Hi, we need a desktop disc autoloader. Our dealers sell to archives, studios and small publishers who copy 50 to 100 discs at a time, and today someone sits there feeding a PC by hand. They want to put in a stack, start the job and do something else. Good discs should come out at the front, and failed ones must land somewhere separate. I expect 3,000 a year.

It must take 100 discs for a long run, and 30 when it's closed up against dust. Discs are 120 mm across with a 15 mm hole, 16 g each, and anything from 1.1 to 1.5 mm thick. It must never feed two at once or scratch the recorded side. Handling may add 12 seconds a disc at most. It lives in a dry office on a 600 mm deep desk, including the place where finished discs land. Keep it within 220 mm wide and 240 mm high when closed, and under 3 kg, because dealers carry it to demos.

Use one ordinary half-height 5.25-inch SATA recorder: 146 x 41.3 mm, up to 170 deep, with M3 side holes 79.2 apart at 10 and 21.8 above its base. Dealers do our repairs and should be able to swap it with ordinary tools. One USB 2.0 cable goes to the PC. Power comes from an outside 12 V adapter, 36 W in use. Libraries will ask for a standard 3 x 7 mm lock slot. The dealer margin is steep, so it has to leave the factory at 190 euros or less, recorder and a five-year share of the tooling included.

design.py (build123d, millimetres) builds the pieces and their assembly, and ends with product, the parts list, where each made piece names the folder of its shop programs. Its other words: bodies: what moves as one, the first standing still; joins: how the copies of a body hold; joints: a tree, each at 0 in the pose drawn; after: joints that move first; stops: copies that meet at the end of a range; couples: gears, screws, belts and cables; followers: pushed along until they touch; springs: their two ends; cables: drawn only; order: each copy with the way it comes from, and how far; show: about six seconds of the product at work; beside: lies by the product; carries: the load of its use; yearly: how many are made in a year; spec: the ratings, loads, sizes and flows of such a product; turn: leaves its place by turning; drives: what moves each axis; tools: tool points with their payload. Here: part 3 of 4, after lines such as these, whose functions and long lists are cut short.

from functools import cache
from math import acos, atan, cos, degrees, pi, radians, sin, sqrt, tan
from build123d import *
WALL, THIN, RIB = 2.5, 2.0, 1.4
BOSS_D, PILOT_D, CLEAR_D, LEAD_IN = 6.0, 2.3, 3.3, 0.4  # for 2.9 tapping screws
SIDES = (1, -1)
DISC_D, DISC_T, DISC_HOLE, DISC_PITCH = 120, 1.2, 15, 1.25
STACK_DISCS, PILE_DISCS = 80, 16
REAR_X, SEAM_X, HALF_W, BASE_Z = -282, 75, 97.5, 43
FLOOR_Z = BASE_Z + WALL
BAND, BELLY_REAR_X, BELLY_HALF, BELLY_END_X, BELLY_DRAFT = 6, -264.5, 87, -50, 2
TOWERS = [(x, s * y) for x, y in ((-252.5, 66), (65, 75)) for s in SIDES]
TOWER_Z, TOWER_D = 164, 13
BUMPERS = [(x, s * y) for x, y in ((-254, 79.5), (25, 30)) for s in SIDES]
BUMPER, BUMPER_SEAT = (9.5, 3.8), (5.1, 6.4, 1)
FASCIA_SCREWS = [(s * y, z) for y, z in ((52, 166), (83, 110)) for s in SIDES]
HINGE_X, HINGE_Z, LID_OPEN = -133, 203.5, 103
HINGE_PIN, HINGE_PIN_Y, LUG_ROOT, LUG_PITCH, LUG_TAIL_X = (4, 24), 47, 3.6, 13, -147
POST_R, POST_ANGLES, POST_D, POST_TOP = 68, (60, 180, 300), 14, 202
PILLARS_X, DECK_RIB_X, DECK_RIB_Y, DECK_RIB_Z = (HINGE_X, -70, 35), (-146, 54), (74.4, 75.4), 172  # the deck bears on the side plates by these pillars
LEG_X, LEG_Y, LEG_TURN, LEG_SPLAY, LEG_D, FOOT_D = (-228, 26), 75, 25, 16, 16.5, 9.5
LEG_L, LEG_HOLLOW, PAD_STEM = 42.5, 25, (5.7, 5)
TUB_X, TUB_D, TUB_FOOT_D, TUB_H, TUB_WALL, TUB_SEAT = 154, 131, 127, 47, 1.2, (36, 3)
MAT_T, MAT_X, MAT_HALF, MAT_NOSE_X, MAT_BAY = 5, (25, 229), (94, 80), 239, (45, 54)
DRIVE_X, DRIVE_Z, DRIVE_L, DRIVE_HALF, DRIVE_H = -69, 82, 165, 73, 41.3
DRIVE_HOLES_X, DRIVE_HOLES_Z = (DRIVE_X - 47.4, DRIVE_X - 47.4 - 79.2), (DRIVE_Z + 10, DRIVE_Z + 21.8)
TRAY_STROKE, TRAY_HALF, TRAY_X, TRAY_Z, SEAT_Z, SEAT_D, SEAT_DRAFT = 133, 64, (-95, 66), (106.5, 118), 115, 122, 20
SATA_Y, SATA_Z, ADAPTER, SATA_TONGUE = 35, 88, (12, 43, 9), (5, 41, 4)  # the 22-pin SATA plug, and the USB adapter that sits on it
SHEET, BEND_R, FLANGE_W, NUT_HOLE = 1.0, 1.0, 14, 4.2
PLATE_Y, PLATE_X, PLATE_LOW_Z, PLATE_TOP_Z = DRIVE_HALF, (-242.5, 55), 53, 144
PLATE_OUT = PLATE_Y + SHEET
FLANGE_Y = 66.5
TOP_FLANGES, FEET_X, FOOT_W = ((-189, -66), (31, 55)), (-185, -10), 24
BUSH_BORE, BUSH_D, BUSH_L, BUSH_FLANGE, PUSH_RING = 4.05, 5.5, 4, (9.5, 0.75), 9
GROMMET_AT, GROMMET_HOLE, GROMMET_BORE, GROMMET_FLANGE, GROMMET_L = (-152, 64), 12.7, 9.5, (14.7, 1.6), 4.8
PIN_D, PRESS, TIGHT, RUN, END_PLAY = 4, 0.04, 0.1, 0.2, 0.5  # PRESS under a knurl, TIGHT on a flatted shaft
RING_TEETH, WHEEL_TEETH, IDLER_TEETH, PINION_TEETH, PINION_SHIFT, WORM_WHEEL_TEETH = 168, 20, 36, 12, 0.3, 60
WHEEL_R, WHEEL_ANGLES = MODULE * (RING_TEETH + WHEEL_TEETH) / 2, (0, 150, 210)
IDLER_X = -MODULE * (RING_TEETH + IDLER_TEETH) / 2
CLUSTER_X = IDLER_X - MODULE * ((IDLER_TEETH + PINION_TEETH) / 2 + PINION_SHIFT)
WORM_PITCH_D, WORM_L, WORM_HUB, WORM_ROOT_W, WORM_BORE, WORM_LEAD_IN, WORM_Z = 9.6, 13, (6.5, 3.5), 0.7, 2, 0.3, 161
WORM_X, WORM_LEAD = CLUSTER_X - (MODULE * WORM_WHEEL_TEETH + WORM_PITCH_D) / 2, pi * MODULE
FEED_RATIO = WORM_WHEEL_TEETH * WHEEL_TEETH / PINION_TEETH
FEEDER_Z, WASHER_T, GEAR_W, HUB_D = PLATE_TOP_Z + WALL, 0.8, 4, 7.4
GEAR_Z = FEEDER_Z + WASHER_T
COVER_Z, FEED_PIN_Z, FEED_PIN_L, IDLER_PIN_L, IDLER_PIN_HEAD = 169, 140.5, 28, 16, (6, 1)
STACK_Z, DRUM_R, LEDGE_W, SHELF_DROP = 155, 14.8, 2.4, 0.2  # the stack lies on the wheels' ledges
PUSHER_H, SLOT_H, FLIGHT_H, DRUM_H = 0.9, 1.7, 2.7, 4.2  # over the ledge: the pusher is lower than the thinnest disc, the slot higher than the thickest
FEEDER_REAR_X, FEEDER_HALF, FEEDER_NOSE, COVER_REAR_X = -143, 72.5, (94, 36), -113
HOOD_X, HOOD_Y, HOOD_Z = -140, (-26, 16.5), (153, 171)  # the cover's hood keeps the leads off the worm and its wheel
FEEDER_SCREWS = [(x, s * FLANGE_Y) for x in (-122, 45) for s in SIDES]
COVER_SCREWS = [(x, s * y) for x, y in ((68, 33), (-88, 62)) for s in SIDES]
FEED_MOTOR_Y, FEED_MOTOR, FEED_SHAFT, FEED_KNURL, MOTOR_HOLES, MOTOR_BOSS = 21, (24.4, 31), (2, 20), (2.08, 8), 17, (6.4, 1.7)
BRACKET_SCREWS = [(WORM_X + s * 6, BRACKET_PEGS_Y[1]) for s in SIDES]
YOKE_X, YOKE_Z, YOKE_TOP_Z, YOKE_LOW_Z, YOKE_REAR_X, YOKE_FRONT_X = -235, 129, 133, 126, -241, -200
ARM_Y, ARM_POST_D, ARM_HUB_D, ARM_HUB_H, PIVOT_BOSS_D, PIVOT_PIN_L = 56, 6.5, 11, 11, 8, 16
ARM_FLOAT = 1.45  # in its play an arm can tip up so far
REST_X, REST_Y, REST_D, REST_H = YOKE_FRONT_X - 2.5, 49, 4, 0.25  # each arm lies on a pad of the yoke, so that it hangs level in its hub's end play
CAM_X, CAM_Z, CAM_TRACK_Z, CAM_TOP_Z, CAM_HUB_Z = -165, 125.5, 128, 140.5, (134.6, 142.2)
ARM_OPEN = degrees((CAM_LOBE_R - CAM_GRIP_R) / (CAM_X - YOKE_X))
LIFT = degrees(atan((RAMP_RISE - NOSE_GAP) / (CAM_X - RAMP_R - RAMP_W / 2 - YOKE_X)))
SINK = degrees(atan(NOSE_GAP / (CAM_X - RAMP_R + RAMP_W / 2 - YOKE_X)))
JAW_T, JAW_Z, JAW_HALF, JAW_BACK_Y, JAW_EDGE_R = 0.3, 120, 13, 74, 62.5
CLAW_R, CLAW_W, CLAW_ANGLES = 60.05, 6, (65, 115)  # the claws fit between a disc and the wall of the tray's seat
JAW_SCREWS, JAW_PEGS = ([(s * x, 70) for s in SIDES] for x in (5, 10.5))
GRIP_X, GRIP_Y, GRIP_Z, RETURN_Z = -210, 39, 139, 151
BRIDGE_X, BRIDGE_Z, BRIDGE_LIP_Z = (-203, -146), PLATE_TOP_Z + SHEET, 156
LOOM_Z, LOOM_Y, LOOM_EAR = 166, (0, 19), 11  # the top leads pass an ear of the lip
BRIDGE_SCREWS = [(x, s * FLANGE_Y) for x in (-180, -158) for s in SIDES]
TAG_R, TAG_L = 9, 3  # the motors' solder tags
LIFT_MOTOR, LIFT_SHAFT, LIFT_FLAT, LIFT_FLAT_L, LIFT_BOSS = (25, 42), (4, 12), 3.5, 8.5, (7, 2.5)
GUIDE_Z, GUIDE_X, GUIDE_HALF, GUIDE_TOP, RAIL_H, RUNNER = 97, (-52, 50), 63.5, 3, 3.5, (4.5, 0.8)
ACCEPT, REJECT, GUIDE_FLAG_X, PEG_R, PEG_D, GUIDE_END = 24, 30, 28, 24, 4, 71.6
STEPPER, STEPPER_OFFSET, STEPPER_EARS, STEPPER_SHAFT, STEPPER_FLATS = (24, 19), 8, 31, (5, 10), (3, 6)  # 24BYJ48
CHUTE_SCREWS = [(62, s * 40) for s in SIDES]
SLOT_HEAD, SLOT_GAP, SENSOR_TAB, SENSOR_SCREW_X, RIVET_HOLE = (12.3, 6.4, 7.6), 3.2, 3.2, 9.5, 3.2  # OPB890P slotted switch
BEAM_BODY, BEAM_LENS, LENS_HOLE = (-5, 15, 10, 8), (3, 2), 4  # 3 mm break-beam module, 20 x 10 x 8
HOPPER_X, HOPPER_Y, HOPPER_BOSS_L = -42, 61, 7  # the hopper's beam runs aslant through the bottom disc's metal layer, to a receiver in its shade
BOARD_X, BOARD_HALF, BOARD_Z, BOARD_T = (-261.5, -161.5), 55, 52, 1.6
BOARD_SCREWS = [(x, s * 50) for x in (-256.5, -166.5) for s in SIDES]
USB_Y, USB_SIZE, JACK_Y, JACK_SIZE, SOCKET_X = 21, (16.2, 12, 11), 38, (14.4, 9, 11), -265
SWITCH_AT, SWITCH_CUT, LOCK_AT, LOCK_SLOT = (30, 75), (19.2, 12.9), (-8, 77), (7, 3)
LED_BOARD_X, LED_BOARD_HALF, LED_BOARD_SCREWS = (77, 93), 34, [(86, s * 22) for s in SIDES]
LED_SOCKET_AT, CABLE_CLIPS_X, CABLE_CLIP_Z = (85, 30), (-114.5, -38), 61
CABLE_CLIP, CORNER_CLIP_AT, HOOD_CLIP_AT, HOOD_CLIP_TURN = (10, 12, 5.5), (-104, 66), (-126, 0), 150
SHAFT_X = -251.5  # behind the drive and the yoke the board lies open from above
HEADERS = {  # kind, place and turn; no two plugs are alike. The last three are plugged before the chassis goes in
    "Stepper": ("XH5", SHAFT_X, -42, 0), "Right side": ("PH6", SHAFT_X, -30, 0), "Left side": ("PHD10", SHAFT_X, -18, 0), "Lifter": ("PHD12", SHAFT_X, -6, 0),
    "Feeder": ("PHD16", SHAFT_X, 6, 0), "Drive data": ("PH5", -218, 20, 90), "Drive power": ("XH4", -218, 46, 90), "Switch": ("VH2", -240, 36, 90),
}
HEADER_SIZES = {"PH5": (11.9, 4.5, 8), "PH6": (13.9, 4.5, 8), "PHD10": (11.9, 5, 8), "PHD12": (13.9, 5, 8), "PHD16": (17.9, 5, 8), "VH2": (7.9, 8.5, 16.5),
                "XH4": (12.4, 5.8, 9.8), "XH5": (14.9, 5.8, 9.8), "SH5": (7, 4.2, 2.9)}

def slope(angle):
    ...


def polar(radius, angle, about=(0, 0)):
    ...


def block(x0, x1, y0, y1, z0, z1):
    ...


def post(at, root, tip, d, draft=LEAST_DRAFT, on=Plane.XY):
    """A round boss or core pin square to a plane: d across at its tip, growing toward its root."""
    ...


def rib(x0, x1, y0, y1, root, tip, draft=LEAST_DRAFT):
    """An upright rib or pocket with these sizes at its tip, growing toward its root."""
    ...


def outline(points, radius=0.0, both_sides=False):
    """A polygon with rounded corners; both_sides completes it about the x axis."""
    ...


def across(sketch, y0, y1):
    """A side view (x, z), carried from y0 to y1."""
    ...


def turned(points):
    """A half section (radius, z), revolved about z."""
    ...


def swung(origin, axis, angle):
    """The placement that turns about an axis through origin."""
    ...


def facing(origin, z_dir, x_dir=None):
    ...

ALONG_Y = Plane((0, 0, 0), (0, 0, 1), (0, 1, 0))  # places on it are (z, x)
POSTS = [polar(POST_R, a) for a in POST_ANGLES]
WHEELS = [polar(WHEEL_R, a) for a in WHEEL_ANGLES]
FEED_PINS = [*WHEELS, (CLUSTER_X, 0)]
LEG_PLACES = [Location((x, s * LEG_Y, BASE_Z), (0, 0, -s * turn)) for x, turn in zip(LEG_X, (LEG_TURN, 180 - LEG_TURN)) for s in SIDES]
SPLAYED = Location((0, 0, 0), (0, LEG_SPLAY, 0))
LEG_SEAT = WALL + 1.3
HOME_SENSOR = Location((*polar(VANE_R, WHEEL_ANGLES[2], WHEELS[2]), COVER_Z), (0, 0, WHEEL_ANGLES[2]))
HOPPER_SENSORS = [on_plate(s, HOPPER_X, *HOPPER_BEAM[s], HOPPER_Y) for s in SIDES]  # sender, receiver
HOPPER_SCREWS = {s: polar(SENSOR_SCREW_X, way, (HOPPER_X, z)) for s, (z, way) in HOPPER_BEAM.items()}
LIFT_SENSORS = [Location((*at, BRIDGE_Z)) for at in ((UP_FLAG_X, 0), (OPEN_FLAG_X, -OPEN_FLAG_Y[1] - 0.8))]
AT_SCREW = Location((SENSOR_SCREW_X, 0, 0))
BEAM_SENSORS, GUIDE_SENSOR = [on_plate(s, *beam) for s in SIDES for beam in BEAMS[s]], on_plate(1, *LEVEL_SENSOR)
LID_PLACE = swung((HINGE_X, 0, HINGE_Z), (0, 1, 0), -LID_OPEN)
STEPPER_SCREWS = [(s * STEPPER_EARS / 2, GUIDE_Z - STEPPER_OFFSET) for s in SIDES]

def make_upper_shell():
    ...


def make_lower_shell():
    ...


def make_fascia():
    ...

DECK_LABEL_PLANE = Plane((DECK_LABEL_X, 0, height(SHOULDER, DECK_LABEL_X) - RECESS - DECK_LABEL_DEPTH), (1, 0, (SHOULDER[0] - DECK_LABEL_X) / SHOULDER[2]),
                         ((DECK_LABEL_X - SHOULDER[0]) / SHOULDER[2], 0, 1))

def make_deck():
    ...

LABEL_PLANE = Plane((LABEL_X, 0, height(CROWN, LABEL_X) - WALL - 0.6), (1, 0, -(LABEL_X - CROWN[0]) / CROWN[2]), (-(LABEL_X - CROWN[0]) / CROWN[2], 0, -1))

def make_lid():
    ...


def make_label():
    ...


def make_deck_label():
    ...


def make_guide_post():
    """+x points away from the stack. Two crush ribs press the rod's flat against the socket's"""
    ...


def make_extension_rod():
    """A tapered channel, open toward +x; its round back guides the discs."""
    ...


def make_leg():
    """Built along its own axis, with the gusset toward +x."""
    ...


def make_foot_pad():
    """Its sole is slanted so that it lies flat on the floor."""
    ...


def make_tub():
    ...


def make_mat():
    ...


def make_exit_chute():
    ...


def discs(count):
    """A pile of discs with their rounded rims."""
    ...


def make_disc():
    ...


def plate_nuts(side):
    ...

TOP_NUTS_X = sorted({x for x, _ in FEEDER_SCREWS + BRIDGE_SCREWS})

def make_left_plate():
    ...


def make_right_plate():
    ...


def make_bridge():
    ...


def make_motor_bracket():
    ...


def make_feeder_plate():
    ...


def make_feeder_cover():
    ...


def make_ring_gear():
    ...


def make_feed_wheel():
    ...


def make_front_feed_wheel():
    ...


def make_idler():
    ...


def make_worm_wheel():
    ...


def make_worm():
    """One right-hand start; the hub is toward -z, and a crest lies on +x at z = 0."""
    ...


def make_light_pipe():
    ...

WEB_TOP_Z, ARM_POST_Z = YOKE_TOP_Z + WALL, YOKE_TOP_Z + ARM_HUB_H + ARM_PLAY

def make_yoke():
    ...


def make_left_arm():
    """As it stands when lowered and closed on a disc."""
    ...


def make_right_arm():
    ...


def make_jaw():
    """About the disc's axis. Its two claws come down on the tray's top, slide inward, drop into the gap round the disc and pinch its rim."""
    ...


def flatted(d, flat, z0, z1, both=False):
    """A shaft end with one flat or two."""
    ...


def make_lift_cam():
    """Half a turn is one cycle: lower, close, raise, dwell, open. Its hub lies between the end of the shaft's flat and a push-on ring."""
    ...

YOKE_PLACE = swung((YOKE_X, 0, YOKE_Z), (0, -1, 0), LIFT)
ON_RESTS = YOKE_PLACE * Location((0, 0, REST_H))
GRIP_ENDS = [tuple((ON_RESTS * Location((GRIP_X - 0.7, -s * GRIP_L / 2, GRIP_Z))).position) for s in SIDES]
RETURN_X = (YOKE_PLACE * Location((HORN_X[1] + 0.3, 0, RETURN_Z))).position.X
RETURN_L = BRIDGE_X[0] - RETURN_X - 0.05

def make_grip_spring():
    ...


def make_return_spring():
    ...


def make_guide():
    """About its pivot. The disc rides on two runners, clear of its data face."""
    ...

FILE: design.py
# Boards


def board(x_range, half, screws, legs=()):
    with BuildPart() as laminate:
        with BuildSketch():
            add(outline([(x, half) for x in x_range], both_sides=True))
            with Locations(*screws):
                Circle(3.2 / 2, mode=Mode.SUBTRACT)
            for at, d in legs:
                with Locations(at):
                    Circle(d / 2, mode=Mode.SUBTRACT)
        extrude(amount=BOARD_T)
    return laminate.part


@cache
def make_main_board():
    usb_legs = [((SOCKET_X + 10.3, USB_Y + s * 6), 2.3) for s in SIDES]
    jack_legs = [((SOCKET_X + x, JACK_Y + y), 1.6) for x, y in ((13.7, 0), (7.7, 0), (10.7, -4.7))]
    switch_pins = [((HEADERS["Switch"][1], HEADERS["Switch"][2] + s * 1.98), 1.7) for s in SIDES]
    return board(BOARD_X, BOARD_HALF, BOARD_SCREWS, usb_legs + jack_legs + switch_pins)


@cache
def make_led_board():
    return board(LED_BOARD_X, LED_BOARD_HALF, LED_BOARD_SCREWS)


# Bought parts

DRIVE_REAR_X = DRIVE_X - DRIVE_L


@cache
def make_drive_case():
    top, shut_x, (deep, wide, high) = DRIVE_Z + DRIVE_H, TRAY_X[0] - TRAY_STROKE, SATA_TONGUE
    with BuildPart() as case:
        add(block(DRIVE_REAR_X, DRIVE_X, -DRIVE_HALF, DRIVE_HALF, DRIVE_Z, top))
        fillet(case.edges().filter_by(Axis.X), 1)
        add(block(shut_x, DRIVE_X, -TRAY_HALF - RUN, TRAY_HALF + RUN, TRAY_Z[0] - RUN, TRAY_Z[1] + RUN), mode=Mode.SUBTRACT)
        add(block(shut_x, TRAY_X[0] + 5, -5, 5, TRAY_Z[0] - 2.2, TRAY_Z[0]), mode=Mode.SUBTRACT)  # the tray's stop runs here
        add([post((-TRAY_STROKE, 0), top, top - 0.8, 40, 45), rib(DRIVE_REAR_X + 12, DRIVE_REAR_X + 50, -50, 50, top, top - 0.6, 45)], mode=Mode.SUBTRACT)
        add([post((z, x), s * DRIVE_HALF, s * (DRIVE_HALF - 5), 3, 0, ALONG_Y) for x in DRIVE_HOLES_X for z in DRIVE_HOLES_Z for s in SIDES],
            mode=Mode.SUBTRACT)
        add(block(DRIVE_REAR_X, DRIVE_REAR_X + deep, SATA_Y - wide / 2, SATA_Y + wide / 2, SATA_Z - high / 2, SATA_Z + high / 2), mode=Mode.SUBTRACT)
    return case.part


@cache
def make_drive_tray():
    """About its seat; an ordinary tray with unbroken sides."""
    # Its rack and the optical deck are left out
    with BuildPart() as tray:
        add([block(*TRAY_X, -TRAY_HALF, TRAY_HALF, *TRAY_Z), block(TRAY_X[0], TRAY_X[0] + 5, -4, 4, TRAY_Z[0] - 2, TRAY_Z[0])])
        add([post((0, 0), TRAY_Z[1], SEAT_Z, SEAT_D, SEAT_DRAFT), post((0, 0), SEAT_Z, SEAT_Z - 0.6, DISC_D - 4, 0), post((0, 0), SEAT_Z, SEAT_Z - 2, 81, 0)],
            mode=Mode.SUBTRACT)
        with BuildSketch(Plane.XY.offset(TRAY_Z[0])):
            Circle(22)
            add(outline([(-70, 22), (0, 22)], both_sides=True))
        extrude(amount=TRAY_Z[1] - TRAY_Z[0], mode=Mode.SUBTRACT)
    return tray.part


def motor_case(size, boss, shaft_d):
    """Its face on z = 0, its shaft toward +z; two M3 holes on x."""
    d, length = size
    with BuildPart() as case:
        add(turned([(0, boss[1]), (boss[0] / 2, boss[1]), (boss[0] / 2, 0), (d / 2 - 0.6, 0), (d / 2, -0.6), (d / 2, -length), (3.2, -length),
                    (3.2, -length - 1), (0, -length - 1)]))
        add([post((0, 0), boss[1], -12, shaft_d + 0.04, 0), *(post((s * MOTOR_HOLES / 2, 0), 0, -4.5, 3, 0) for s in SIDES)], mode=Mode.SUBTRACT)
        add([block(s * TAG_R - 0.2, s * TAG_R + 0.2, -1, 1, -length - TAG_L, -length) for s in SIDES])
    return case.part


@cache
def make_feed_motor():
    return motor_case(FEED_MOTOR, MOTOR_BOSS, FEED_SHAFT[0])


@cache
def make_feed_motor_shaft():
    (r, end), (knurl_r, start) = (FEED_SHAFT[0] / 2, FEED_SHAFT[1]), (FEED_KNURL[0] / 2, FEED_SHAFT[1] - FEED_KNURL[1])
    return turned([(0, -12), (r, -12), (r, start), (knurl_r, start), (knurl_r, end - 0.3), (r - 0.2, end), (0, end)])


@cache
def make_lift_motor():
    return motor_case(LIFT_MOTOR, LIFT_BOSS, LIFT_SHAFT[0])


@cache
def make_lift_motor_shaft():
    d, length = LIFT_SHAFT
    with BuildPart() as shaft:
        add([post((0, 0), -12, length - LIFT_FLAT_L, d, 0), flatted(d, LIFT_FLAT, length - LIFT_FLAT_L, length)])
    return shaft.part


@cache
def make_stepper():
    """Its face on z = 0, its shaft toward +z; the can lies toward -x."""
    d, length = STEPPER
    with BuildPart() as case:
        with BuildSketch(Plane.XY.offset(-SHEET)):
            with Locations((-STEPPER_OFFSET, 0)):
                SlotCenterToCenter(STEPPER_EARS, 7, rotation=90)
                with GridLocations(0, STEPPER_EARS, 1, 2):
                    Circle(3.4 / 2, mode=Mode.SUBTRACT)
        extrude(amount=SHEET)
        add([post((-STEPPER_OFFSET, 0), 0, -length, d, 0), post((0, 0), 0, 1.5, 9, 0),
             block(-STEPPER_OFFSET - d / 2 - 3, -STEPPER_OFFSET, -7, 7, -length + 2, -0.5)])
        add(post((0, 0), 1.5, -8, STEPPER_SHAFT[0] + 0.04, 0), mode=Mode.SUBTRACT)
    return case.part


@cache
def make_stepper_shaft():
    d, length = STEPPER_SHAFT
    with BuildPart() as shaft:
        add([post((0, 0), -8, length - STEPPER_FLATS[1], d, 0), flatted(d, STEPPER_FLATS[0], length - STEPPER_FLATS[1], length, True)])
    return shaft.part


@cache
def make_slot_sensor():
    """Its tab lies on z = 0, and its two towers go down through a window."""
    long, wide, deep = SLOT_HEAD
    with BuildPart() as body:
        add([block(-long / 2, long / 2, -wide / 2, wide / 2, -deep, SENSOR_TAB), block(0, SENSOR_SCREW_X, -wide / 2, wide / 2, 0, SENSOR_TAB),
             post((SENSOR_SCREW_X, 0), 0, SENSOR_TAB, wide, 0)])
        add([block(-SLOT_GAP / 2, SLOT_GAP / 2, -wide, wide, -deep, 0), post((SENSOR_SCREW_X, 0), 0, SENSOR_TAB, RIVET_HOLE, 0)], mode=Mode.SUBTRACT)
    return body.part


@cache
def make_beam_sensor():
    """It lies on z = 0, and its lens looks down through a hole."""
    x0, x1, wide, thick = BEAM_BODY
    with BuildPart() as body:
        add([block(x0, -x0, -wide / 2, wide / 2, 0, thick), block(x0, x1, -wide / 2, wide / 2, 0, SENSOR_TAB), post((0, 0), 0, -BEAM_LENS[1], BEAM_LENS[0], 0)])
        fillet(body.edges().sort_by(Axis.Z)[0], BEAM_LENS[0] / 2 - 0.2)
        add(post((SENSOR_SCREW_X, 0), 0, SENSOR_TAB, CLEAR_D, 0), mode=Mode.SUBTRACT)
    return body.part


@cache
def make_sensor_rivet():
    """Its head lies on z = 0; its two legs spring apart behind the sheet."""
    shank, grip = RIVET_HOLE / 2 - 0.05, SENSOR_TAB + SHEET
    with BuildPart() as rivet:
        add(turned([(0, 1.6), (2.2, 1.6), (3, 0), (shank, 0), (shank, -grip), (shank + 0.4, -grip), (shank - 0.5, -grip - 2), (0, -grip - 2)]))
        add(block(-0.6, 0.6, -3, 3, -grip - 2, -0.5), mode=Mode.SUBTRACT)
    return rivet.part


@cache
def header(kind):
    """A keyed board header with its plug in it."""
    long, wide, high = HEADER_SIZES[kind]
    with BuildPart() as body:
        add([block(-long / 2, long / 2, -wide / 2, wide / 2, 0, 0.75 * high), block(0.5 - long / 2, long / 2 - 0.5, 0.5 - wide / 2, wide / 2 - 0.5, 0, high)])
        add(block(-1, 1, wide / 2 - 0.5, wide / 2, 0.25 * high, high), mode=Mode.SUBTRACT)
    return body.part


@cache
def make_sata_adapter():
    (long, wide, high), (deep, tongue, thick) = ADAPTER, SATA_TONGUE
    with BuildPart() as adapter:
        add([block(-long, 0, -wide / 2, wide / 2, -high / 2, high / 2), block(0, deep, -tongue / 2 - 0.02, tongue / 2 + 0.02, -thick / 2 - 0.02, thick / 2 + 0.02)])
    return adapter.part


@cache
def make_usb_socket():
    long, wide, high = USB_SIZE
    with BuildPart() as socket:
        add(block(0, long, -wide / 2, wide / 2, 0, high))
        add(block(0, 9, -4.2, 4.2, 1.8, 9.6) - block(0, 9, -2.8, 2.8, 4.1, 7.3), mode=Mode.SUBTRACT)
    return socket.part


@cache
def make_power_jack():
    long, wide, high = JACK_SIZE
    with BuildPart() as jack:
        add(block(0, long, -wide / 2, wide / 2, 0, high))
        add(post((0, 6.5), 0, 10, 6.3, 0, Plane.YZ) - post((0, 6.5), 1.5, 10, 2, 0, Plane.YZ), mode=Mode.SUBTRACT)
    return jack.part


@cache
def make_switch():
    with BuildPart() as switch:
        add([block(-10.5, 10.5, -7.5, 7.5, 0, 2), block(-9.5, 9.5, -6.35, 6.35, -11, 0), across(outline([(-8.3, 2), (8.3, 2), (8.3, 5), (-8.3, 3)]), -5, 5)])
        add([block(s * 3.1, s * 3.9, -2.4, 2.4, -17, -11) for s in SIDES])
    return switch.part


@cache
def make_cable_clip():
    long, wide, high = CABLE_CLIP
    with BuildPart() as clip:
        add(block(-long / 2, long / 2, -wide / 2, wide / 2, 0, high))
        add(block(-long / 2, long / 2, 1.5 - wide / 2, wide / 2 - 1.5, 1, high - 1), mode=Mode.SUBTRACT)
    return clip.part


@cache
def make_grommet():
    """Split, so that the plugs pass the hole before it snaps in."""
    bore_r, hole_r, (flange, thick) = GROMMET_BORE / 2, GROMMET_HOLE / 2, GROMMET_FLANGE
    return turned([(bore_r, thick), (flange / 2, thick), (flange / 2, 0), (hole_r - 0.05, 0), (hole_r - 0.05, -SHEET), (hole_r + 0.4, -SHEET),
                   (hole_r - 0.4, -GROMMET_L), (bore_r, -GROMMET_L)])


@cache
def screw(d, length, tapping):
    """A pan head with a cross recess."""
    head, tip = (2.75, (0.3, 2.3)) if tapping else (2.8, (1.15, 0.36))
    with BuildPart() as body:
        add(turned([(0, -length), (tip[0], -length), (d / 2, tip[1] - length), (d / 2, 0), (head, 0), (head, 1.2), (1.7, 2.4), (0, 2.4)]))
        add([block(-1.4, 1.4, -0.35, 0.35, 1, 3), block(-0.35, 0.35, -1.4, 1.4, 1, 3)], mode=Mode.SUBTRACT)
    return body.part


@cache
def dowel(d, length):
    # The knurl on the end that is pressed into plastic stands 0.15 proud and is not drawn
    return turned([(0, 0), (0.4 * d, 0), (d / 2, 0.1 * d), (d / 2, length - 0.1 * d), (0.4 * d, length), (0, length)])


@cache
def make_idler_pin():
    head, thick = IDLER_PIN_HEAD
    return turned([(0, 0), (0.4 * PIN_D, 0), (PIN_D / 2, 0.8), (PIN_D / 2, IDLER_PIN_L), (head / 2, IDLER_PIN_L), (head / 2, IDLER_PIN_L + thick),
                   (0, IDLER_PIN_L + thick)])


@cache
def washer(inner, outer):
    return turned([(inner / 2, 0), (outer / 2, 0), (outer / 2, WASHER_T), (inner / 2, WASHER_T)])

@cache
def make_clinch_nut():
    return turned([(1.5, -0.9), (NUT_HOLE / 2, -0.9), (NUT_HOLE / 2, 0), (3.15, 0), (3.15, 1.5), (1.5, 1.5)])


@cache
def make_bush():
    flange, thick = BUSH_FLANGE
    return turned([(BUSH_BORE / 2, -thick), (flange / 2, -thick), (flange / 2, 0), (BUSH_D / 2 + 0.02, 0), (BUSH_D / 2 + 0.02, BUSH_L - thick),
                   (BUSH_BORE / 2, BUSH_L - thick)])


@cache
def make_bumper():
    d, high = BUMPER
    with BuildPart() as bumper:
        with BuildSketch(Plane.XZ):
            with BuildLine():
                Polyline((0, -high), (0, 0), (d / 2, 0))
                TangentArc((0, -high), (d / 2, 0), tangent=(1, 0))
            make_face()
        revolve(axis=Axis.Z)
    return bumper.part


UP, DOWN, FRONT, BACK = (0, 0, 1), (0, 0, -1), (1, 0, 0), (-1, 0, 0)
ARM_PLACES = {s: ON_RESTS * swung((YOKE_X, s * ARM_Y, 0), UP, s * ARM_OPEN) for s in SIDES}
JAW_PLACES = [ARM_PLACES[s] * Location((0, 0, 0), 90 - 90 * s) for s in SIDES]
PIVOTS = [*((YOKE_X, ARM_Y + 6, YOKE_Z, s) for s in SIDES), (0, GUIDE_HALF - 0.8, GUIDE_Z, 1)]  # each pin's inner end, and its side
FEED_MOTOR_PLACE = facing((WORM_X, FEED_MOTOR_Y, WORM_Z), (0, -1, 0), UP)
LIFT_MOTOR_PLACE = facing((CAM_X, 0, BRIDGE_Z), DOWN, (0, 1, 0))
GROMMETS = [*(facing((GROMMET_AT[0], s * PLATE_OUT, GROMMET_AT[1]), (0, s, 0)) for s in SIDES), *(facing((BRIDGE_X[0] + SHEET, y, LOOM_Z), FRONT) for y in LOOM_Y)]
SIDE_CLIPS = [facing((x, s * PLATE_OUT, CABLE_CLIP_Z), (0, s, 0), FRONT) for s in SIDES for x in CABLE_CLIPS_X]
HOPPER_CLIPS = [facing((CORNER_CLIP_AT[0], s * CORNER_CLIP_AT[1], COVER_Z - THIN), DOWN, BACK) for s in SIDES]
LED_CLIP, HOOD_CLIP = facing((*CORNER_CLIP_AT, COVER_Z), UP, BACK), Location((*HOOD_CLIP_AT, HOOD_Z[1]), HOOD_CLIP_TURN)
PUSH_RINGS = [facing((YOKE_X, PLATE_Y - BUSH_FLANGE[1] + BUSH_L + RUN, YOKE_Z), (0, 1, 0)), facing((CAM_X, 0, CAM_HUB_Z[0]), DOWN)]
STEPPER_PLACE = facing((0, -PLATE_OUT, GUIDE_Z), (0, 1, 0), UP)
MOTOR_SCREWS = [facing((s * MOTOR_HOLES / 2, 0, SHEET), UP) for s in SIDES]
SWITCH_PLACE = facing((BELLY_REAR_X - (SWITCH_AT[1] - BASE_Z) * slope(BELLY_DRAFT), *SWITCH_AT), (-1, 0, -slope(BELLY_DRAFT)), (0, 1, 0))
ON_SENSOR = AT_SCREW * Location((0, 0, SENSOR_TAB))
BOARD_TOP_Z, STACK_TOP_Z, PILE_TOP_Z = BOARD_Z + BOARD_T, STACK_Z + DISC_T + STACK_DISCS * DISC_PITCH, TUB_SEAT[1] + PILE_DISCS * DISC_PITCH


def connector(name):
    kind, x, y, turn = HEADERS[name]
    return Location((x, y, BOARD_TOP_Z), (0, 0, turn)) * header(kind)


if __name__ == "__main__":
    short_tapping, tapping, long_tapping = (screw(2.9, length, True) for length in (6.5, 9.5, 13))
    m3x4, m3x6 = (screw(3, length, False) for length in (4, 6))
    assembly = Compound(children=[
        Location() * make_lower_shell(),  # Lower shell-1
        Location() * make_upper_shell(),  # Upper shell-1
        Location() * make_fascia(),  # Fascia-1
        Location() * make_light_pipe(),  # Light pipe-1
        Location() * make_deck(),  # Deck-1
        DECK_LABEL_PLANE.location * make_deck_label(),  # Deck label-1
        LID_PLACE * make_lid(),  # Lid-1
        LID_PLACE * LABEL_PLANE.location * make_label(),  # Label-1
        *[facing((HINGE_X, s * HINGE_PIN_Y, HINGE_Z), (0, s, 0)) * dowel(*HINGE_PIN) for s in SIDES],  # Hinge pin
        *[Location((*at, COVER_Z + THIN), (0, 0, a)) * make_guide_post() for at, a in zip(POSTS, POST_ANGLES)],  # Guide post
        *[Location((*at, POST_TOP), (0, 0, a)) * make_extension_rod() for at, a in zip(POSTS, POST_ANGLES)],  # Extension rod
        *[place * SPLAYED * make_leg() for place in LEG_PLACES],  # Leg
        *[place * SPLAYED * Location((0, 0, -LEG_L)) * make_foot_pad() for place in LEG_PLACES],  # Foot pad
        *[Location((*at, BASE_Z)) * make_bumper() for at in BUMPERS],  # Bumper
        Location() * make_exit_chute(),  # Exit chute-1
        Location() * make_mat(),  # Mat-1
        Location((TUB_X, 0, 0)) * make_tub(),  # Tub-1
        Location((0, 0, STACK_Z + DISC_T)) * discs(STACK_DISCS),  # Disc stack-1
        Location((TUB_X, 0, TUB_SEAT[1])) * discs(PILE_DISCS),  # Disc pile-1
        *[Location(at) * make_disc() for at in ((0, 0, STACK_TOP_Z), (TUB_X, 0, PILE_TOP_Z), (0, 0, STACK_Z))],  # Disc
        Location() * make_left_plate(),  # Left plate-1
        Location() * make_right_plate(),  # Right plate-1
        Location() * make_bridge(),  # Bridge-1
        Location() * make_drive_case(),  # Drive case-1
        Location((-TRAY_STROKE, 0, 0)) * make_drive_tray(),  # Drive tray-1
        Location() * make_feeder_plate(),  # Feeder plate-1
        Location() * make_feeder_cover(),  # Feeder cover-1
        Location((0, 0, GEAR_Z)) * make_ring_gear(),  # Ring gear-1
        Location((*WHEELS[0], GEAR_Z), (0, 0, WHEEL_ANGLES[0] + 180)) * make_front_feed_wheel(),  # Front feed wheel-1
        *[Location((*at, GEAR_Z), (0, 0, a + 180)) * make_feed_wheel() for at, a in zip(WHEELS[1:], WHEEL_ANGLES[1:])],  # Feed wheel
        Location((IDLER_X, 0, GEAR_Z)) * make_idler(),  # Idler-1
        Location((CLUSTER_X, 0, GEAR_Z)) * make_worm_wheel(),  # Worm wheel-1
        facing((WORM_X, 0, WORM_Z), (0, -1, 0), FRONT) * make_worm(),  # Worm-1
        Location() * make_motor_bracket(),  # Motor bracket-1
        FEED_MOTOR_PLACE * make_feed_motor(),  # Feed motor-1
        FEED_MOTOR_PLACE * make_feed_motor_shaft(),  # Feed motor shaft-1
        *[Location((*at, FEED_PIN_Z)) * dowel(PIN_D, FEED_PIN_L) for at in FEED_PINS],  # Gear pin
        Location((IDLER_X, 0, FEED_PIN_Z)) * make_idler_pin(),  # Idler pin-1
        *[Location((*at, FEEDER_Z)) * washer(4.3, 9) for at in (*FEED_PINS, (IDLER_X, 0))],  # Thrust washer
        YOKE_PLACE * make_yoke(),  # Yoke-1
        ARM_PLACES[1] * make_left_arm(),  # Left arm-1
        ARM_PLACES[-1] * make_right_arm(),  # Right arm-1
        *[place * make_jaw() for place in JAW_PLACES],  # Jaw
        *[YOKE_PLACE * Location((YOKE_X, s * ARM_Y, ARM_POST_Z)) * washer(3.2, 9) for s in SIDES],  # Arm washer
        Location((CAM_X, 0, 0)) * make_lift_cam(),  # Lift cam-1
        LIFT_MOTOR_PLACE * make_lift_motor(),  # Lift motor-1
        facing((CAM_X, 0, BRIDGE_Z), DOWN, FRONT) * make_lift_motor_shaft(),  # Lift motor shaft-1
        facing(GRIP_ENDS[0], (0, 1, 0)) * make_grip_spring(),  # Grip spring-1
        facing((RETURN_X, 0, RETURN_Z), FRONT) * make_return_spring(),  # Return spring-1
        Location((0, 0, GUIDE_Z)) * make_guide(),  # Guide-1
        STEPPER_PLACE * make_stepper(),  # Stepper-1
        STEPPER_PLACE * make_stepper_shaft(),  # Stepper shaft-1
        *[facing((x, s * y, z), (0, s, 0)) * dowel(PIN_D, PIVOT_PIN_L) for x, y, z, s in PIVOTS],  # Pivot pin
        *[facing((x, s * PLATE_Y, z), (0, s, 0)) * make_bush() for x, _, z, s in PIVOTS],  # Bush
        *[place * washer(PIN_D - PRESS, PUSH_RING) for place in PUSH_RINGS],  # Push-on ring
        *[place * make_grommet() for place in GROMMETS],  # Grommet
        *[place * make_slot_sensor() for place in (HOME_SENSOR, *LIFT_SENSORS, GUIDE_SENSOR)],  # Slot sensor
        *[place * ON_SENSOR * make_sensor_rivet() for place in (*LIFT_SENSORS, GUIDE_SENSOR)],  # Sensor rivet
        *[place * make_beam_sensor() for place in (*BEAM_SENSORS, *HOPPER_SENSORS)],  # Beam sensor
        Location((0, 0, BOARD_Z)) * make_main_board(),  # Main board-1
        Location((0, 0, COVER_Z)) * make_led_board(),  # LED board-1
        Location((SOCKET_X, USB_Y, BOARD_TOP_Z)) * make_usb_socket(),  # USB socket-1
        Location((SOCKET_X, JACK_Y, BOARD_TOP_Z)) * make_power_jack(),  # Power jack-1
        SWITCH_PLACE * make_switch(),  # Power switch-1
        connector("Stepper"),  # Stepper connector-1
        connector("Right side"),  # Right side connector-1
        connector("Left side"),  # Left side connector-1
        connector("Lifter"),  # Lifter connector-1
        connector("Feeder"),  # Feeder connector-1
        connector("Drive data"),  # Drive data connector-1
        connector("Drive power"),  # Drive power connector-1
        connector("Switch"),  # Switch connector-1
        Location((*LED_SOCKET_AT, COVER_Z + BOARD_T)) * header("SH5"),  # LED connector-1
        Location((DRIVE_REAR_X, SATA_Y, SATA_Z)) * make_sata_adapter(),  # SATA adapter-1
        *[place * make_cable_clip() for place in (*SIDE_CLIPS, *HOPPER_CLIPS, LED_CLIP, HOOD_CLIP)],  # Cable clip
        *[facing((x, s * FLANGE_Y, PLATE_TOP_Z - SHEET), DOWN) * make_clinch_nut() for s in SIDES for x in TOP_NUTS_X],  # Top nut
        *[Location((x, s * FLANGE_Y, FLOOR_Z + SHEET)) * make_clinch_nut() for s in SIDES for x in FEET_X],  # Foot nut
        *[facing((x, s * PLATE_Y, z), (0, -s, 0)) * make_clinch_nut() for s in SIDES for x, z in plate_nuts(s)],  # Side nut
        *[facing((x, s * PLATE_OUT, DRIVE_HOLES_Z[1]), (0, s, 0)) * m3x4 for s in SIDES for x in DRIVE_HOLES_X],  # Drive screw
        *[motor * place * m3x4 for motor in (FEED_MOTOR_PLACE, LIFT_MOTOR_PLACE) for place in MOTOR_SCREWS],  # Motor screw
        *[facing((x, -PLATE_OUT - SHEET, z), (0, -1, 0)) * m3x4 for x, z in STEPPER_SCREWS],  # Stepper screw
        *[place * ON_SENSOR * m3x6 for place in BEAM_SENSORS],  # Sensor screw
        *[Location((*at, BRIDGE_Z)) * m3x4 for at in BRIDGE_SCREWS],  # Bridge screw
        *[Location((*at, FEEDER_Z)) * m3x6 for at in FEEDER_SCREWS],  # Feeder screw
        *[facing((x, s * FLANGE_Y, BASE_Z), DOWN) * m3x6 for s in SIDES for x in FEET_X],  # Chassis screw
        *[Location((*at, FEEDER_Z + SHEET)) * tapping for at in BRACKET_SCREWS],  # Bracket screw
        *[Location((*at, COVER_Z)) * tapping for at in COVER_SCREWS],  # Cover screw
        HOME_SENSOR * ON_SENSOR * tapping,  # Feeder sensor screw-1
        *[place * ON_SENSOR * tapping for place in HOPPER_SENSORS],  # Hopper sensor screw
        *[Location((*at, COVER_Z + BOARD_T)) * tapping for at in LED_BOARD_SCREWS],  # LED board screw
        *[Location((*at, BOARD_TOP_Z)) * tapping for at in BOARD_SCREWS],  # Main board screw
        *[YOKE_PLACE * Location((YOKE_X, s * ARM_Y, ARM_POST_Z + WASHER_T)) * tapping for s in SIDES],  # Arm screw
        *[place * facing((*at, JAW_Z), DOWN) * short_tapping for place in JAW_PLACES for at in JAW_SCREWS],  # Jaw screw
        *[Location((*at, COVER_Z + 2 * THIN)) * long_tapping for at in POSTS],  # Post screw
        *[place * SPLAYED * Location((0, 0, LEG_SEAT / cos(radians(LEG_SPLAY)))) * long_tapping for place in LEG_PLACES],  # Leg screw
        *[facing((*at, BASE_Z), DOWN) * tapping for at in CHUTE_SCREWS],  # Chute screw
        *[facing((SEAM_X - RIB - 0.08, *at), BACK) * tapping for at in FASCIA_SCREWS],  # Fascia screw
        *[facing((*at, TOWER_Z - WALL), DOWN) * tapping for at in TOWERS],  # Shell screw
    ])


LIGHT, DARK, IVORY, BLACK, ZINC = "#c3c4c4 plastic", "#5e616d plastic", "#ecebe2 plastic", "black plastic", "zinc steel"
DRIVE = "5.25-inch SATA DVD recorder without bezel and tray door, 12 V 1.5 A and 5 V 1.5 A, motor-driven tray"
FEED_UNIT = "DC motor 370, 12 V 0.45 A, 5 mN m at 6000 rpm, knurled 2 mm shaft"
LIFT_UNIT = "DC gear motor 25 mm, 12 V 0.2 A, 103:1, 0.1 N m at 30 rpm"
STEPPER_UNIT = "geared stepper motor 24BYJ48, 12 V 0.08 A a coil, 64:1, 0.034 N m"


def made(material, finish, **more):
    return {"material": material, "finish": finish, **more}


def bought(name, finish, grams, material="ABS", **more):
    return {"bought": name, "finish": finish, "grams": grams, "material": material, **more}


def m3_holes(ends):
    return [{"male": False, "d": 3, "pitch": 0.5, "from": a, "to": b} for a, b in ends]


def copies(name, *numbers):
    """Copies 1 to n of a piece, or those from the first number to the second."""
    first, last = (1, *numbers)[-2:]
    return [f"{name}-{k}" for k in range(first, last + 1)]


def put(names, way=UP, travel=30):
    return {"put": [names] if isinstance(names, str) else names, "from": way, "travel": travel}


def group(name, first, *steps):
    return {"group": name, "steps": [{"put": [first] if isinstance(first, str) else first}, *steps]}


def hinge(name, moves, at, axis, on="frame", **more):
    return {"name": name, "type": "hinge", "on": on, "moves": moves, "at": at, "axis": axis, **more}


def jaw_joint(name, arm, side):
    """The arm swings on its post, and in its play it tips up when its claws come down on the tray."""
    return {"name": name, "type": "ball", "on": "yoke", "moves": arm, "axis": [-side * v for v in YOKE_UP],
            "at": tuple((ON_RESTS * Location((YOKE_X, side * ARM_Y, YOKE_TOP_Z + ARM_HUB_H / 2))).position),
            "range": {"turn": [0, ARM_OPEN], "lean": [0, ARM_FLOAT], "tilt": [-0.4, 0]}}


def loose(name, at, travel, on="frame"):
    return {"name": name, "type": "slide", "on": on, "moves": name, "at": at, "axis": UP, "range": [0, travel], "loose": True}


DISC_WAY_R = 30000


def disc_at(x, z, tilt=0):
    """The disc in work with its underside's middle here, parallel to the guide."""
    along, above = x * cos(radians(tilt)) + (GUIDE_Z - z) * sin(radians(tilt)), x * sin(radians(tilt)) - (GUIDE_Z - z) * cos(radians(tilt))
    return {"guide": tilt, "disc.turn": degrees(along / DISC_WAY_R), "disc.slide": GUIDE_Z + above - STACK_Z}


def act(seconds, move, steady=True):
    return {"move": move, "seconds": seconds, "steady": steady}


def lead(points, to, d=2.2, colour="black", pin=0):
    """A lead on the frame. Each point is (x, y, z) or ((x, y, z), direction); it drops into the header to, pin from its middle."""
    kind, x, y, turn = HEADERS[to]
    points = [*points, ((*polar(pin, turn, (x, y)), BOARD_TOP_Z + HEADER_SIZES[kind][2]), DOWN)]
    spots = [Vector(p[0] if len(p) == 2 else p) for p in points]
    ways = [Vector(p[1]) if len(p) == 2 else (spots[k + 1] - spots[k]).normalized() + (spots[k] - spots[k - 1]).normalized() for k, p in enumerate(points)]
    return {"d": d, "finish": f"{colour} rubber", "through": [["frame", list(p), list(w.normalized())] for p, w in zip(spots, ways)]}


def top_lead(points, to, lane, pin, d=2.2, colour="black"):
    """Through its plug's grommet in the bridge's ear, lane (y, z) from its middle, over the yoke, and down behind the drive."""
    y, ear = HEADERS[to][2], LOOM_Y[to == "Feeder"]
    grommet = [((BRIDGE_X[0] + x, ear + lane[0], LOOM_Z + lane[1]), BACK) for x in (3, -5)]
    return lead([*points, *grommet, ((-236, y, 168 - pin), BACK), *(((SHAFT_X + pin, y, z), DOWN) for z in (153, 100))], to, d, colour, pin)


def side_lead(points, side, lane, to, d=2.2):
    """Through the clips on a side plate, lane above their middle, in by its grommet, and back under the drive."""
    (_, x, y, _), (grommet_x, grommet_z) = HEADERS[to], GROMMET_AT
    clips = [((at + end, side * (PLATE_OUT + 2.75), CABLE_CLIP_Z + lane), BACK) for at in CABLE_CLIPS_X[::-1] for end in (5, -5)]
    grommet = [((grommet_x, side * (PLATE_OUT + out), grommet_z + lane), (0, -side, 0)) for out in (0, -6)]
    return lead([*points, *clips, ((grommet_x + 10, side * (PLATE_OUT + 10), grommet_z + lane), BACK), *grommet,
                 *(((at, y, 73 + lane), BACK) for at in (-205, x + 11))], to, d, pin=-lane)


def back_of(place, thick=SENSOR_TAB):
    """Where a sensor's lead leaves its body."""
    top = Plane(place * Location((0, 0, thick)))
    return (tuple(top.origin), tuple(top.z_dir))


def through(clip, lane=0.0):
    """A lead's way along a clip, lane from its middle."""
    return [(tuple((clip * Location((end * CABLE_CLIP[0] / 2, lane, CABLE_CLIP[2] / 2))).position), tuple(Plane(clip).x_dir)) for end in (-1, 1)]


def hopper_lead(side):
    """From a module of the hopper's beam: outside the pillar, which keeps it from the feed wheel, and through the clip under the cover's corner."""
    place, clip, z = HOPPER_SENSORS[side < 0], HOPPER_CLIPS[side < 0], HOPPER_SCREWS[side][1]
    start = back_of(place if side > 0 else place * Location((3, 0, 0)), BEAM_BODY[3])  # the low one clears the plate's rim
    rise = z - start[0][2]
    return [start, ((HOPPER_X - 10, side * 79, z - 0.6 * rise), (-1, 0, rise / 20)), ((PILLARS_X[1] - 5, side * 72, z + 1), (-1, -0.3 * side, 0.1)),
            *through(clip, 2 * side)]


MADE = {
    "Lower shell": made("ABS", DARK), "Upper shell": made("ABS", LIGHT), "Fascia": made("ABS", LIGHT), "Deck": made("ABS", LIGHT), "Lid": made("ABS", DARK),
    "Light pipe": made("acrylic", "clear"), "Label": made("PET", "white plastic"), "Deck label": made("PET", "#cfd0d0 plastic"),
    "Guide post": made("ABS", LIGHT), "Extension rod": made("PC", "clear"),
    "Leg": made("ABS", DARK), "Foot pad": made("rubber", "#3c3e45 rubber"), "Exit chute": made("ABS", DARK), "Mat": made("foam", "#26262b rubber"),
    "Tub": made("PP", "clear"),
    "Left plate": made("galvanised steel DX51D", ZINC), "Right plate": made("galvanised steel DX51D", ZINC),
    "Bridge": made("galvanised steel DX51D", ZINC), "Motor bracket": made("galvanised steel DX51D", ZINC),
    "Feeder plate": made("PC-ABS", BLACK), "Feeder cover": made("PC-ABS", LIGHT), "Ring gear": made("acetal (POM)", IVORY),
    "Feed wheel": made("acetal (POM)", LIGHT),  # pigmented grey, opaque to infrared: its vane breaks the home sensor's beam
    "Front feed wheel": made("acetal (POM)", IVORY),
    "Idler": made("acetal (POM)", IVORY), "Worm wheel": made("acetal (POM)", IVORY), "Worm": made("brass C360", "brass"),
    "Yoke": made("PA6-GF30", BLACK), "Left arm": made("PA6-GF30", BLACK), "Right arm": made("PA6-GF30", BLACK), "Jaw": made("stainless steel 304", "stainless steel"),
    "Lift cam": made("acetal (POM)", IVORY),
    "Grip spring": made("stainless steel 304", "stainless steel"), "Return spring": made("stainless steel 304", "stainless steel"),
    "Guide": made("acetal (POM)", BLACK), "Main board": made("FR4", "green plastic"), "LED board": made("FR4", "green plastic"),
}
FACE_HOLES = m3_holes([([s * MOTOR_HOLES / 2, 0, 0], [s * MOTOR_HOLES / 2, 0, -4.5]) for s in SIDES])
SIDE_HOLES = m3_holes([([x, s * DRIVE_HALF, z], [x, s * (DRIVE_HALF - 5), z]) for x in DRIVE_HOLES_X for z in DRIVE_HOLES_Z for s in SIDES])
BOUGHT = {
    "Drive case": bought(DRIVE, ZINC, 590, "steel DC01", threads=SIDE_HOLES),
    "Drive tray": bought(DRIVE, BLACK, 60),
    "Feed motor": bought(FEED_UNIT, ZINC, 49, "steel DC01", threads=FACE_HOLES), "Feed motor shaft": bought(FEED_UNIT, "steel", 1, "steel C45"),
    "Lift motor": bought(LIFT_UNIT, ZINC, 66, "steel DC01", threads=FACE_HOLES), "Lift motor shaft": bought(LIFT_UNIT, "steel", 2.3, "steel C45"),
    "Stepper": bought(STEPPER_UNIT, ZINC, 28, "steel DC01"), "Stepper shaft": bought(STEPPER_UNIT, "brass", 3, "brass C360"),
    "Slot sensor": bought("slotted optical switch OPB890P with leads, 3.2 mm slot, 20 mA", BLACK, 1.2),
    "Beam sensor": bought("sender or receiver of a 3 mm infrared break-beam module with leads, range 250 mm, open-collector output, 5 V 20 mA", BLACK, 1.5),
    "Sensor rivet": bought("nylon snap rivet clip with split legs for a 3.2 mm hole", BLACK, 0.1, "PA6", flexible=True),
    "USB socket": bought("USB type B socket", "nickel", 3.5, "brass C260"), "Power jack": bought("DC jack 5.5 x 2.1, 12 V 5 A", BLACK, 1.5),
    "Power switch": {"bought": "SWITCH rocker"},
    **{f"{name} connector": bought(f"JST {series} {kind[len(series):]}-way header and plug, {amps} A", IVORY, grams)
       for name, (kind, *_) in HEADERS.items() for series, amps, grams in (("PH", 2, 0.6), ("PHD", 3, 1.1), ("XH", 3, 1), ("VH", 10, 1.2))
       if kind.rstrip("0123456789") == series},
    "LED connector": bought("JST SH 5-way header and plug, 1 A", IVORY, 0.2),
    "SATA adapter": bought("USB 2.0 to SATA 22-pin plug-on adapter for optical drives, with USB and power leads", BLACK, 10),
    "Cable clip": bought("self-adhesive cable clip", IVORY, 0.4, "PA6"),
    "Bush": bought("flanged polymer plain bearing 4 x 5.5 x 4", "#4a4a4a plastic", 0.1, "PA6"),
    "Grommet": bought("split snap bushing for a 12.7 mm hole", BLACK, 0.4, "PA6"),
    "Push-on ring": bought("push-on retaining ring for a 4 mm shaft", "steel", 0.15, "spring steel"),
    "Bumper": bought("self-adhesive domed bumper 9.5 x 3.8", "black rubber", 0.2, "rubber"),
    "Thrust washer": {"bought": "ISO7089 M4"}, "Arm washer": bought("wide washer DIN 9021 M3", ZINC, 0.35, "steel DC01"),
    **{f"{name} pin": bought(f"pin 4 x {length} with a knurled end", "steel", length / 10, "steel C45")
       for name, length in (("Hinge", HINGE_PIN[1]), ("Gear", FEED_PIN_L), ("Pivot", PIVOT_PIN_L))},
    "Idler pin": bought("headed pin 4 x 16 with a knurled end", "steel", 1.8, "steel C45"),
    **{f"{name} nut": {"bought": "CLINCH M3"} for name in ("Top", "Foot", "Side")},
    # All M3 screws have a thread-locking patch, for which the standard's name has no word
    **{f"{name} screw": {"bought": "ISO7045 M3x4"} for name in ("Drive", "Motor", "Stepper", "Bridge")},
    **{f"{name} screw": {"bought": "ISO7045 M3x6"} for name in ("Feeder", "Chassis", "Sensor")},
    **{f"{name} screw": {"bought": "TAPPING 2.9x9.5"}
       for name in ("Bracket", "Cover", "Feeder sensor", "Hopper sensor", "LED board", "Main board", "Arm", "Chute", "Fascia", "Shell")},
    **{f"{name} screw": {"bought": "TAPPING 2.9x13"} for name in ("Post", "Leg")}, "Jaw screw": {"bought": "TAPPING 2.9x6.5"},
    "Disc": bought("recordable disc 120 mm", "#f3f0f4 plastic", 16, "PC", prop=True),
    "Disc stack": bought("stack of recordable discs", "#7f9f68 plastic", 16 * STACK_DISCS, "PC", prop=True),
    "Disc pile": bought("pile of recorded discs", "#8fa58a plastic", 16 * PILE_DISCS, "PC", prop=True),
}
CONNECTORS = [*(f"{name} connector-1" for name in HEADERS), "USB socket-1", "Power jack-1"]
FEED_WHEELS = ["Front feed wheel-1", *copies("Feed wheel", 2)]
YOKE_UP, YOKE_DOWN = (tuple(Plane(YOKE_PLACE).z_dir * s) for s in SIDES)
LEFT, RIGHT = (0, 1, 0), (0, -1, 0)
LEG_AXES = [tuple(Plane(place * SPLAYED).z_dir) for place in LEG_PLACES]
CABLE_Z, POLES = COVER_Z + 2.8, ((1, "red"), (-1, "black"))
HELD_AT = (0.3, SEAT_Z + REST_H + (CLAW_R * cos(radians(CLAW_ANGLES[0])) - YOKE_X) * slope(LIFT) + 0.3)  # the lifted disc, x and z
CARRIED = FLIGHT_H - DISC_T
ADAPTER_BACK_X = DRIVE_REAR_X - ADAPTER[0]

product = {
    "name": "Desktop gravity-feed disc autoloader",
    "yearly": 3000,
    "pieces": {**{name: {"folder": name.lower().replace(" ", "_"), **piece} for name, piece in MADE.items()}, **BOUGHT},
    "bodies": {
        "frame": ["Lower shell-1"],
        "lid": ["Lid-1", "Label-1", *copies("Hinge pin", 2)],
        "tray": ["Drive tray-1"],
        **{f"wheel {k}": [wheel] for k, wheel in enumerate(FEED_WHEELS, 1)},
        "ring": ["Ring gear-1"], "idler": ["Idler-1"], "worm wheel": ["Worm wheel-1"], "worm": ["Worm-1", "Feed motor shaft-1"],
        "cam": ["Lift cam-1", "Lift motor shaft-1", "Push-on ring-2"],
        "yoke": ["Yoke-1", *copies("Pivot pin", 2), "Push-on ring-1", *copies("Arm washer", 2), *copies("Arm screw", 2)],
        "left arm": ["Left arm-1", "Jaw-1", *copies("Jaw screw", 2)],
        "right arm": ["Right arm-1", "Jaw-2", *copies("Jaw screw", 3, 4)],
        "guide": ["Guide-1", "Pivot pin-3", "Stepper shaft-1"],
        **{f"rod {k}": [f"Extension rod-{k}"] for k in (1, 2, 3)},
        "stack": ["Disc stack-1", "Disc-1"],
        "tub": ["Tub-1", "Disc pile-1", "Disc-2"],
        "disc": ["Disc-3"],
    },
    "joins": [
        ["Label-1", "Lid-1", "glue"], ["Deck label-1", "Deck-1", "glue"], ["Light pipe-1", "Fascia-1", "glue"], ["Power switch-1", "Lower shell-1", "snap"],
        *([pin, "Lid-1", "press"] for pin in copies("Hinge pin", 2)),
        *([pad, leg, "press"] for pad, leg in zip(copies("Foot pad", 4), copies("Leg", 4))),
        *([bumper, "Lower shell-1", "glue"] for bumper in copies("Bumper", 4)),
        *([pin, "Feeder plate-1", "press"] for pin in [*copies("Gear pin", 4), "Idler pin-1"]),
        ["Worm-1", "Feed motor shaft-1", "press"], ["Lift cam-1", "Lift motor shaft-1", "press"], ["Guide-1", "Stepper shaft-1", "press"],
        ["Pivot pin-1", "Yoke-1", "press"], ["Pivot pin-2", "Yoke-1", "press"], ["Pivot pin-3", "Guide-1", "press"],
        ["Push-on ring-1", "Pivot pin-1", "press"], ["Push-on ring-2", "Lift motor shaft-1", "press"],
        *([f"Grommet-{k}", sheet, "snap"] for k, sheet in enumerate(("Left plate-1", "Right plate-1", "Bridge-1", "Bridge-1"), 1)),
        *([part, "Left plate-1", "press"] for part in ["Bush-1", "Bush-3", *copies("Top nut", 4), *copies("Foot nut", 2), *copies("Side nut", 2)]),
        *([part, "Right plate-1", "press"] for part in ["Bush-2", *copies("Top nut", 5, 8), *copies("Foot nut", 3, 4), *copies("Side nut", 3, 6)]),
        *([f"Sensor rivet-{k}", sheet, "snap"] for k, sheet in enumerate(("Bridge-1", "Bridge-1", "Left plate-1"), 1)),
        *([f"Cable clip-{k}", "Left plate-1" if k < 3 else "Right plate-1", "glue"] for k in (1, 2, 3, 4)),
        *([clip, "Feeder cover-1", "glue"] for clip in copies("Cable clip", 5, 8)),
        # Only a connector's header is soldered; its plug pulls out, but is drawn as one piece with it
        *([part, "Main board-1", "solder"] for part in CONNECTORS), ["LED connector-1", "LED board-1", "solder"],
        ["SATA adapter-1", "Drive case-1", "press"],  # pushed on and held by its contacts
        ["Disc-1", "Disc stack-1", "rests"], ["Disc-2", "Disc pile-1", "rests"], ["Disc pile-1", "Tub-1", "rests"],
    ],
    "beside": ["Mat-1"],
    "joints": [
        hinge("feed", "wheel 1", (*WHEELS[0], STACK_Z), UP),
        *(hinge(f"feed wheel {k + 1}", f"wheel {k + 1}", (*WHEELS[k], STACK_Z), UP) for k in (1, 2)),
        hinge("ring gear", "ring", (0, 0, GEAR_Z + GEAR_W / 2), UP),
        hinge("idler", "idler", (IDLER_X, 0, GEAR_Z + GEAR_W), UP),
        hinge("worm wheel", "worm wheel", (CLUSTER_X, 0, WORM_Z), UP),
        hinge("feed rotor", "worm", (WORM_X, FEED_MOTOR_Y, WORM_Z), RIGHT),
        {"name": "tray", "type": "slide", "on": "frame", "moves": "tray", "at": (DRIVE_X - 15, 0, SEAT_Z), "axis": FRONT, "range": [0, TRAY_STROKE]},
        hinge("lift cam", "cam", (CAM_X, 0, BRIDGE_Z), UP),
        hinge("lift", "yoke", (YOKE_X, 0, YOKE_Z), RIGHT, range=[-LIFT - SINK - 0.05, 0.05]),
        jaw_joint("left jaw", "left arm", 1), jaw_joint("right jaw", "right arm", -1),
        hinge("guide", "guide", (0, 0, GUIDE_Z), LEFT, range=[-REJECT, ACCEPT]),
        hinge("lid", "lid", (HINGE_X, 0, HINGE_Z), LEFT, range=[0, LID_OPEN]),
        *(loose(f"rod {k + 1}", (*POSTS[k], POST_TOP), 240) for k in range(3)),
        loose("tub", (TUB_X, 0, 0), MAT_T + 2),
        loose("stack", (0, 0, STACK_Z), 270) | {"range": [-DISC_T, 270]},
        loose("disc", (0, DISC_WAY_R, STACK_Z), 260, "guide") | {"type": "turn-slide", "range": {"slide": [-136, 260], "turn": [-0.26, 0.34]},
            "after": {"disc.turn": 0.34, "disc.slide": 260}},
    ],
    "stops": [
        *({"joint": "lid", "at": at, "between": ["Lid-1", "Deck-1"]} for at in (0, LID_OPEN)),
        *({"joint": "guide", "at": at, "between": ["Guide-1", "Left plate-1"]} for at in (-REJECT, ACCEPT)),
        *({"joint": "tray", "at": at, "between": ["Drive tray-1", "Drive case-1"]} for at in (0, TRAY_STROKE)),
    ],

    "couples": [
        {"follows": "ring gear", "drive": "feed", "ratio": -WHEEL_TEETH / RING_TEETH, "between": ["Ring gear-1", FEED_WHEELS[0]]},
        *({"follows": f"feed wheel {k}", "drive": "ring gear", "ratio": -RING_TEETH / WHEEL_TEETH, "between": [FEED_WHEELS[k - 1], "Ring gear-1"]}
          for k in (2, 3)),
        {"follows": "idler", "drive": "ring gear", "ratio": -RING_TEETH / IDLER_TEETH, "between": ["Idler-1", "Ring gear-1"]},
        {"follows": "worm wheel", "drive": "idler", "ratio": -IDLER_TEETH / PINION_TEETH, "between": ["Worm wheel-1", "Idler-1"]},
        {"follows": "feed rotor", "drive": "worm wheel", "ratio": -WORM_WHEEL_TEETH, "between": ["Worm-1", "Worm wheel-1"]},
    ],
    "followers": [
        {"joint": "lift", "between": ["Yoke-1", "Lift cam-1"], "toward": -1},
        {"joint": "left jaw.turn", "between": ["Left arm-1", "Lift cam-1"], "toward": 1},
        {"joint": "right jaw.turn", "between": ["Right arm-1", "Lift cam-1"], "toward": 1},
        {"joint": "left jaw.lean", "between": ["Jaw-1", "Drive tray-1"], "toward": -1},
        {"joint": "right jaw.lean", "between": ["Jaw-2", "Drive tray-1"], "toward": -1},
    ],
    "springs": [
        {"copy": "Grip spring-1", "from": ["right arm", GRIP_ENDS[0]], "to": ["left arm", GRIP_ENDS[1]]},
        {"copy": "Return spring-1", "from": ["yoke", (RETURN_X, 0, RETURN_Z)], "to": ["frame", (RETURN_X + RETURN_L, 0, RETURN_Z)]},
    ],
    "drives": [
        {"joint": "feed", "by": ["Feed motor-1", "Feed motor shaft-1"], "rated": 0.16, "peak": 0.3, "speed": 6000 * 6 / FEED_RATIO},
        {"joint": "tray", "by": ["Drive case-1", "Drive tray-1"], "rated": 4, "peak": 8, "speed": 100},
        {"joint": "lift cam", "by": ["Lift motor-1", "Lift motor shaft-1"], "rated": 0.1, "peak": 0.35, "speed": 180},
        {"joint": "guide", "by": ["Stepper-1", "Stepper shaft-1"], "rated": 0.03, "peak": 0.034, "speed": 45},
    ],
    "tools": [{"on": "Jaw-1", "at": tuple((JAW_PLACES[0] * Location((0, CLAW_R, SEAT_Z))).position), "payload_kg": 0.016},
              {"on": "Drive tray-1", "at": (-TRAY_STROKE, 0, SEAT_Z), "payload_kg": 0.016}],
    # Rails: 12 V 4 A from the outside adapter, by the jack, the rocker switch, which cuts every drive (there is no stop button), and a transistor that blocks a
    # reversed supply; 5 V 2 A from the main board's step-down converter; 3.3 V 0.3 A from its regulator. No motor has a brake, encoder or fan.
    # Each 12 V branch has a self-resetting fuse that the adapter can trip: recorder 1.85 A, converter 1.1 A, the two motors 1.1 A, stepper 0.35 A.
    # Feed motor and lift motor: one H-bridge each, limited to 0.77 A, two cores. Stepper: 0.16 A, a transistor for each coil, five cores.
    # Recorder: 12 V and 5 V by four cores, and USB from the board's hub, both to the adapter on its SATA plug.
    # Four slot sensors: 5 V by a resistor, four cores. Three beams (hopper, tray, lifted disc): 5 V, two cores to the sender and three to the receiver, whose
    # open collector pulls an input low. All go to the controller's inputs. LED board: four controller outputs and ground.
    # All of them stand on the frame, so no lead crosses a joint.
    "cables": [
        top_lead([back_of(HOME_SENSOR), ((-83, -37, 182), (-1, 1, 0)), *through(HOOD_CLIP), ((CAM_X, 17, 166), (-1, 0.2, -0.2))], "Feeder", (-2.6, -1.9), 5),
        top_lead([*hopper_lead(1), ((-133, 60, 163), (-1, -0.5, 0)), ((-172, 36, 164), (-1, -1.2, 0.1))], "Feeder", (-2.6, 0.4), 2),
        top_lead([*hopper_lead(-1), ((-133, -57, 166), (-1, 0.8, 0.1)), ((-147, -26, 164), (0, 1, -0.1)), ((-148, 0, 161), (-0.1, 1, -0.1)),  # between hood and lift motor
                  ((CAM_X, 17, 160), BACK)], "Feeder", (0, -3.3), 7.5),
        top_lead([((LED_SOCKET_AT[0], LED_SOCKET_AT[1] + 2.1, CABLE_Z + 0.2), LEFT), ((76, 42, CABLE_Z), (-1, 0.3, 0)), (57, 57, CABLE_Z),
                  *(((x, FEEDER_HALF - 0.1, CABLE_Z), BACK) for x in (36, -30, -72)), *through(LED_CLIP, -2.8), ((-135, FEEDER_HALF - 0.1, CABLE_Z), BACK),
                  ((-176, 44, 168), (-1, -1.2, 0))], "Feeder", (2.3, 0.3), -1, 3),
        *(top_lead([((WORM_X, FEED_MOTOR_Y + FEED_MOTOR[1] + TAG_L, WORM_Z - s * TAG_R), LEFT), ((-135, 60, WORM_Z - s * TAG_R), BACK),
                    ((-180, 30, 173 - s), (-1, -0.8, 0))], "Feeder", (0.7 * s, 3.2), s - 5, 1.2, colour) for s, colour in POLES),
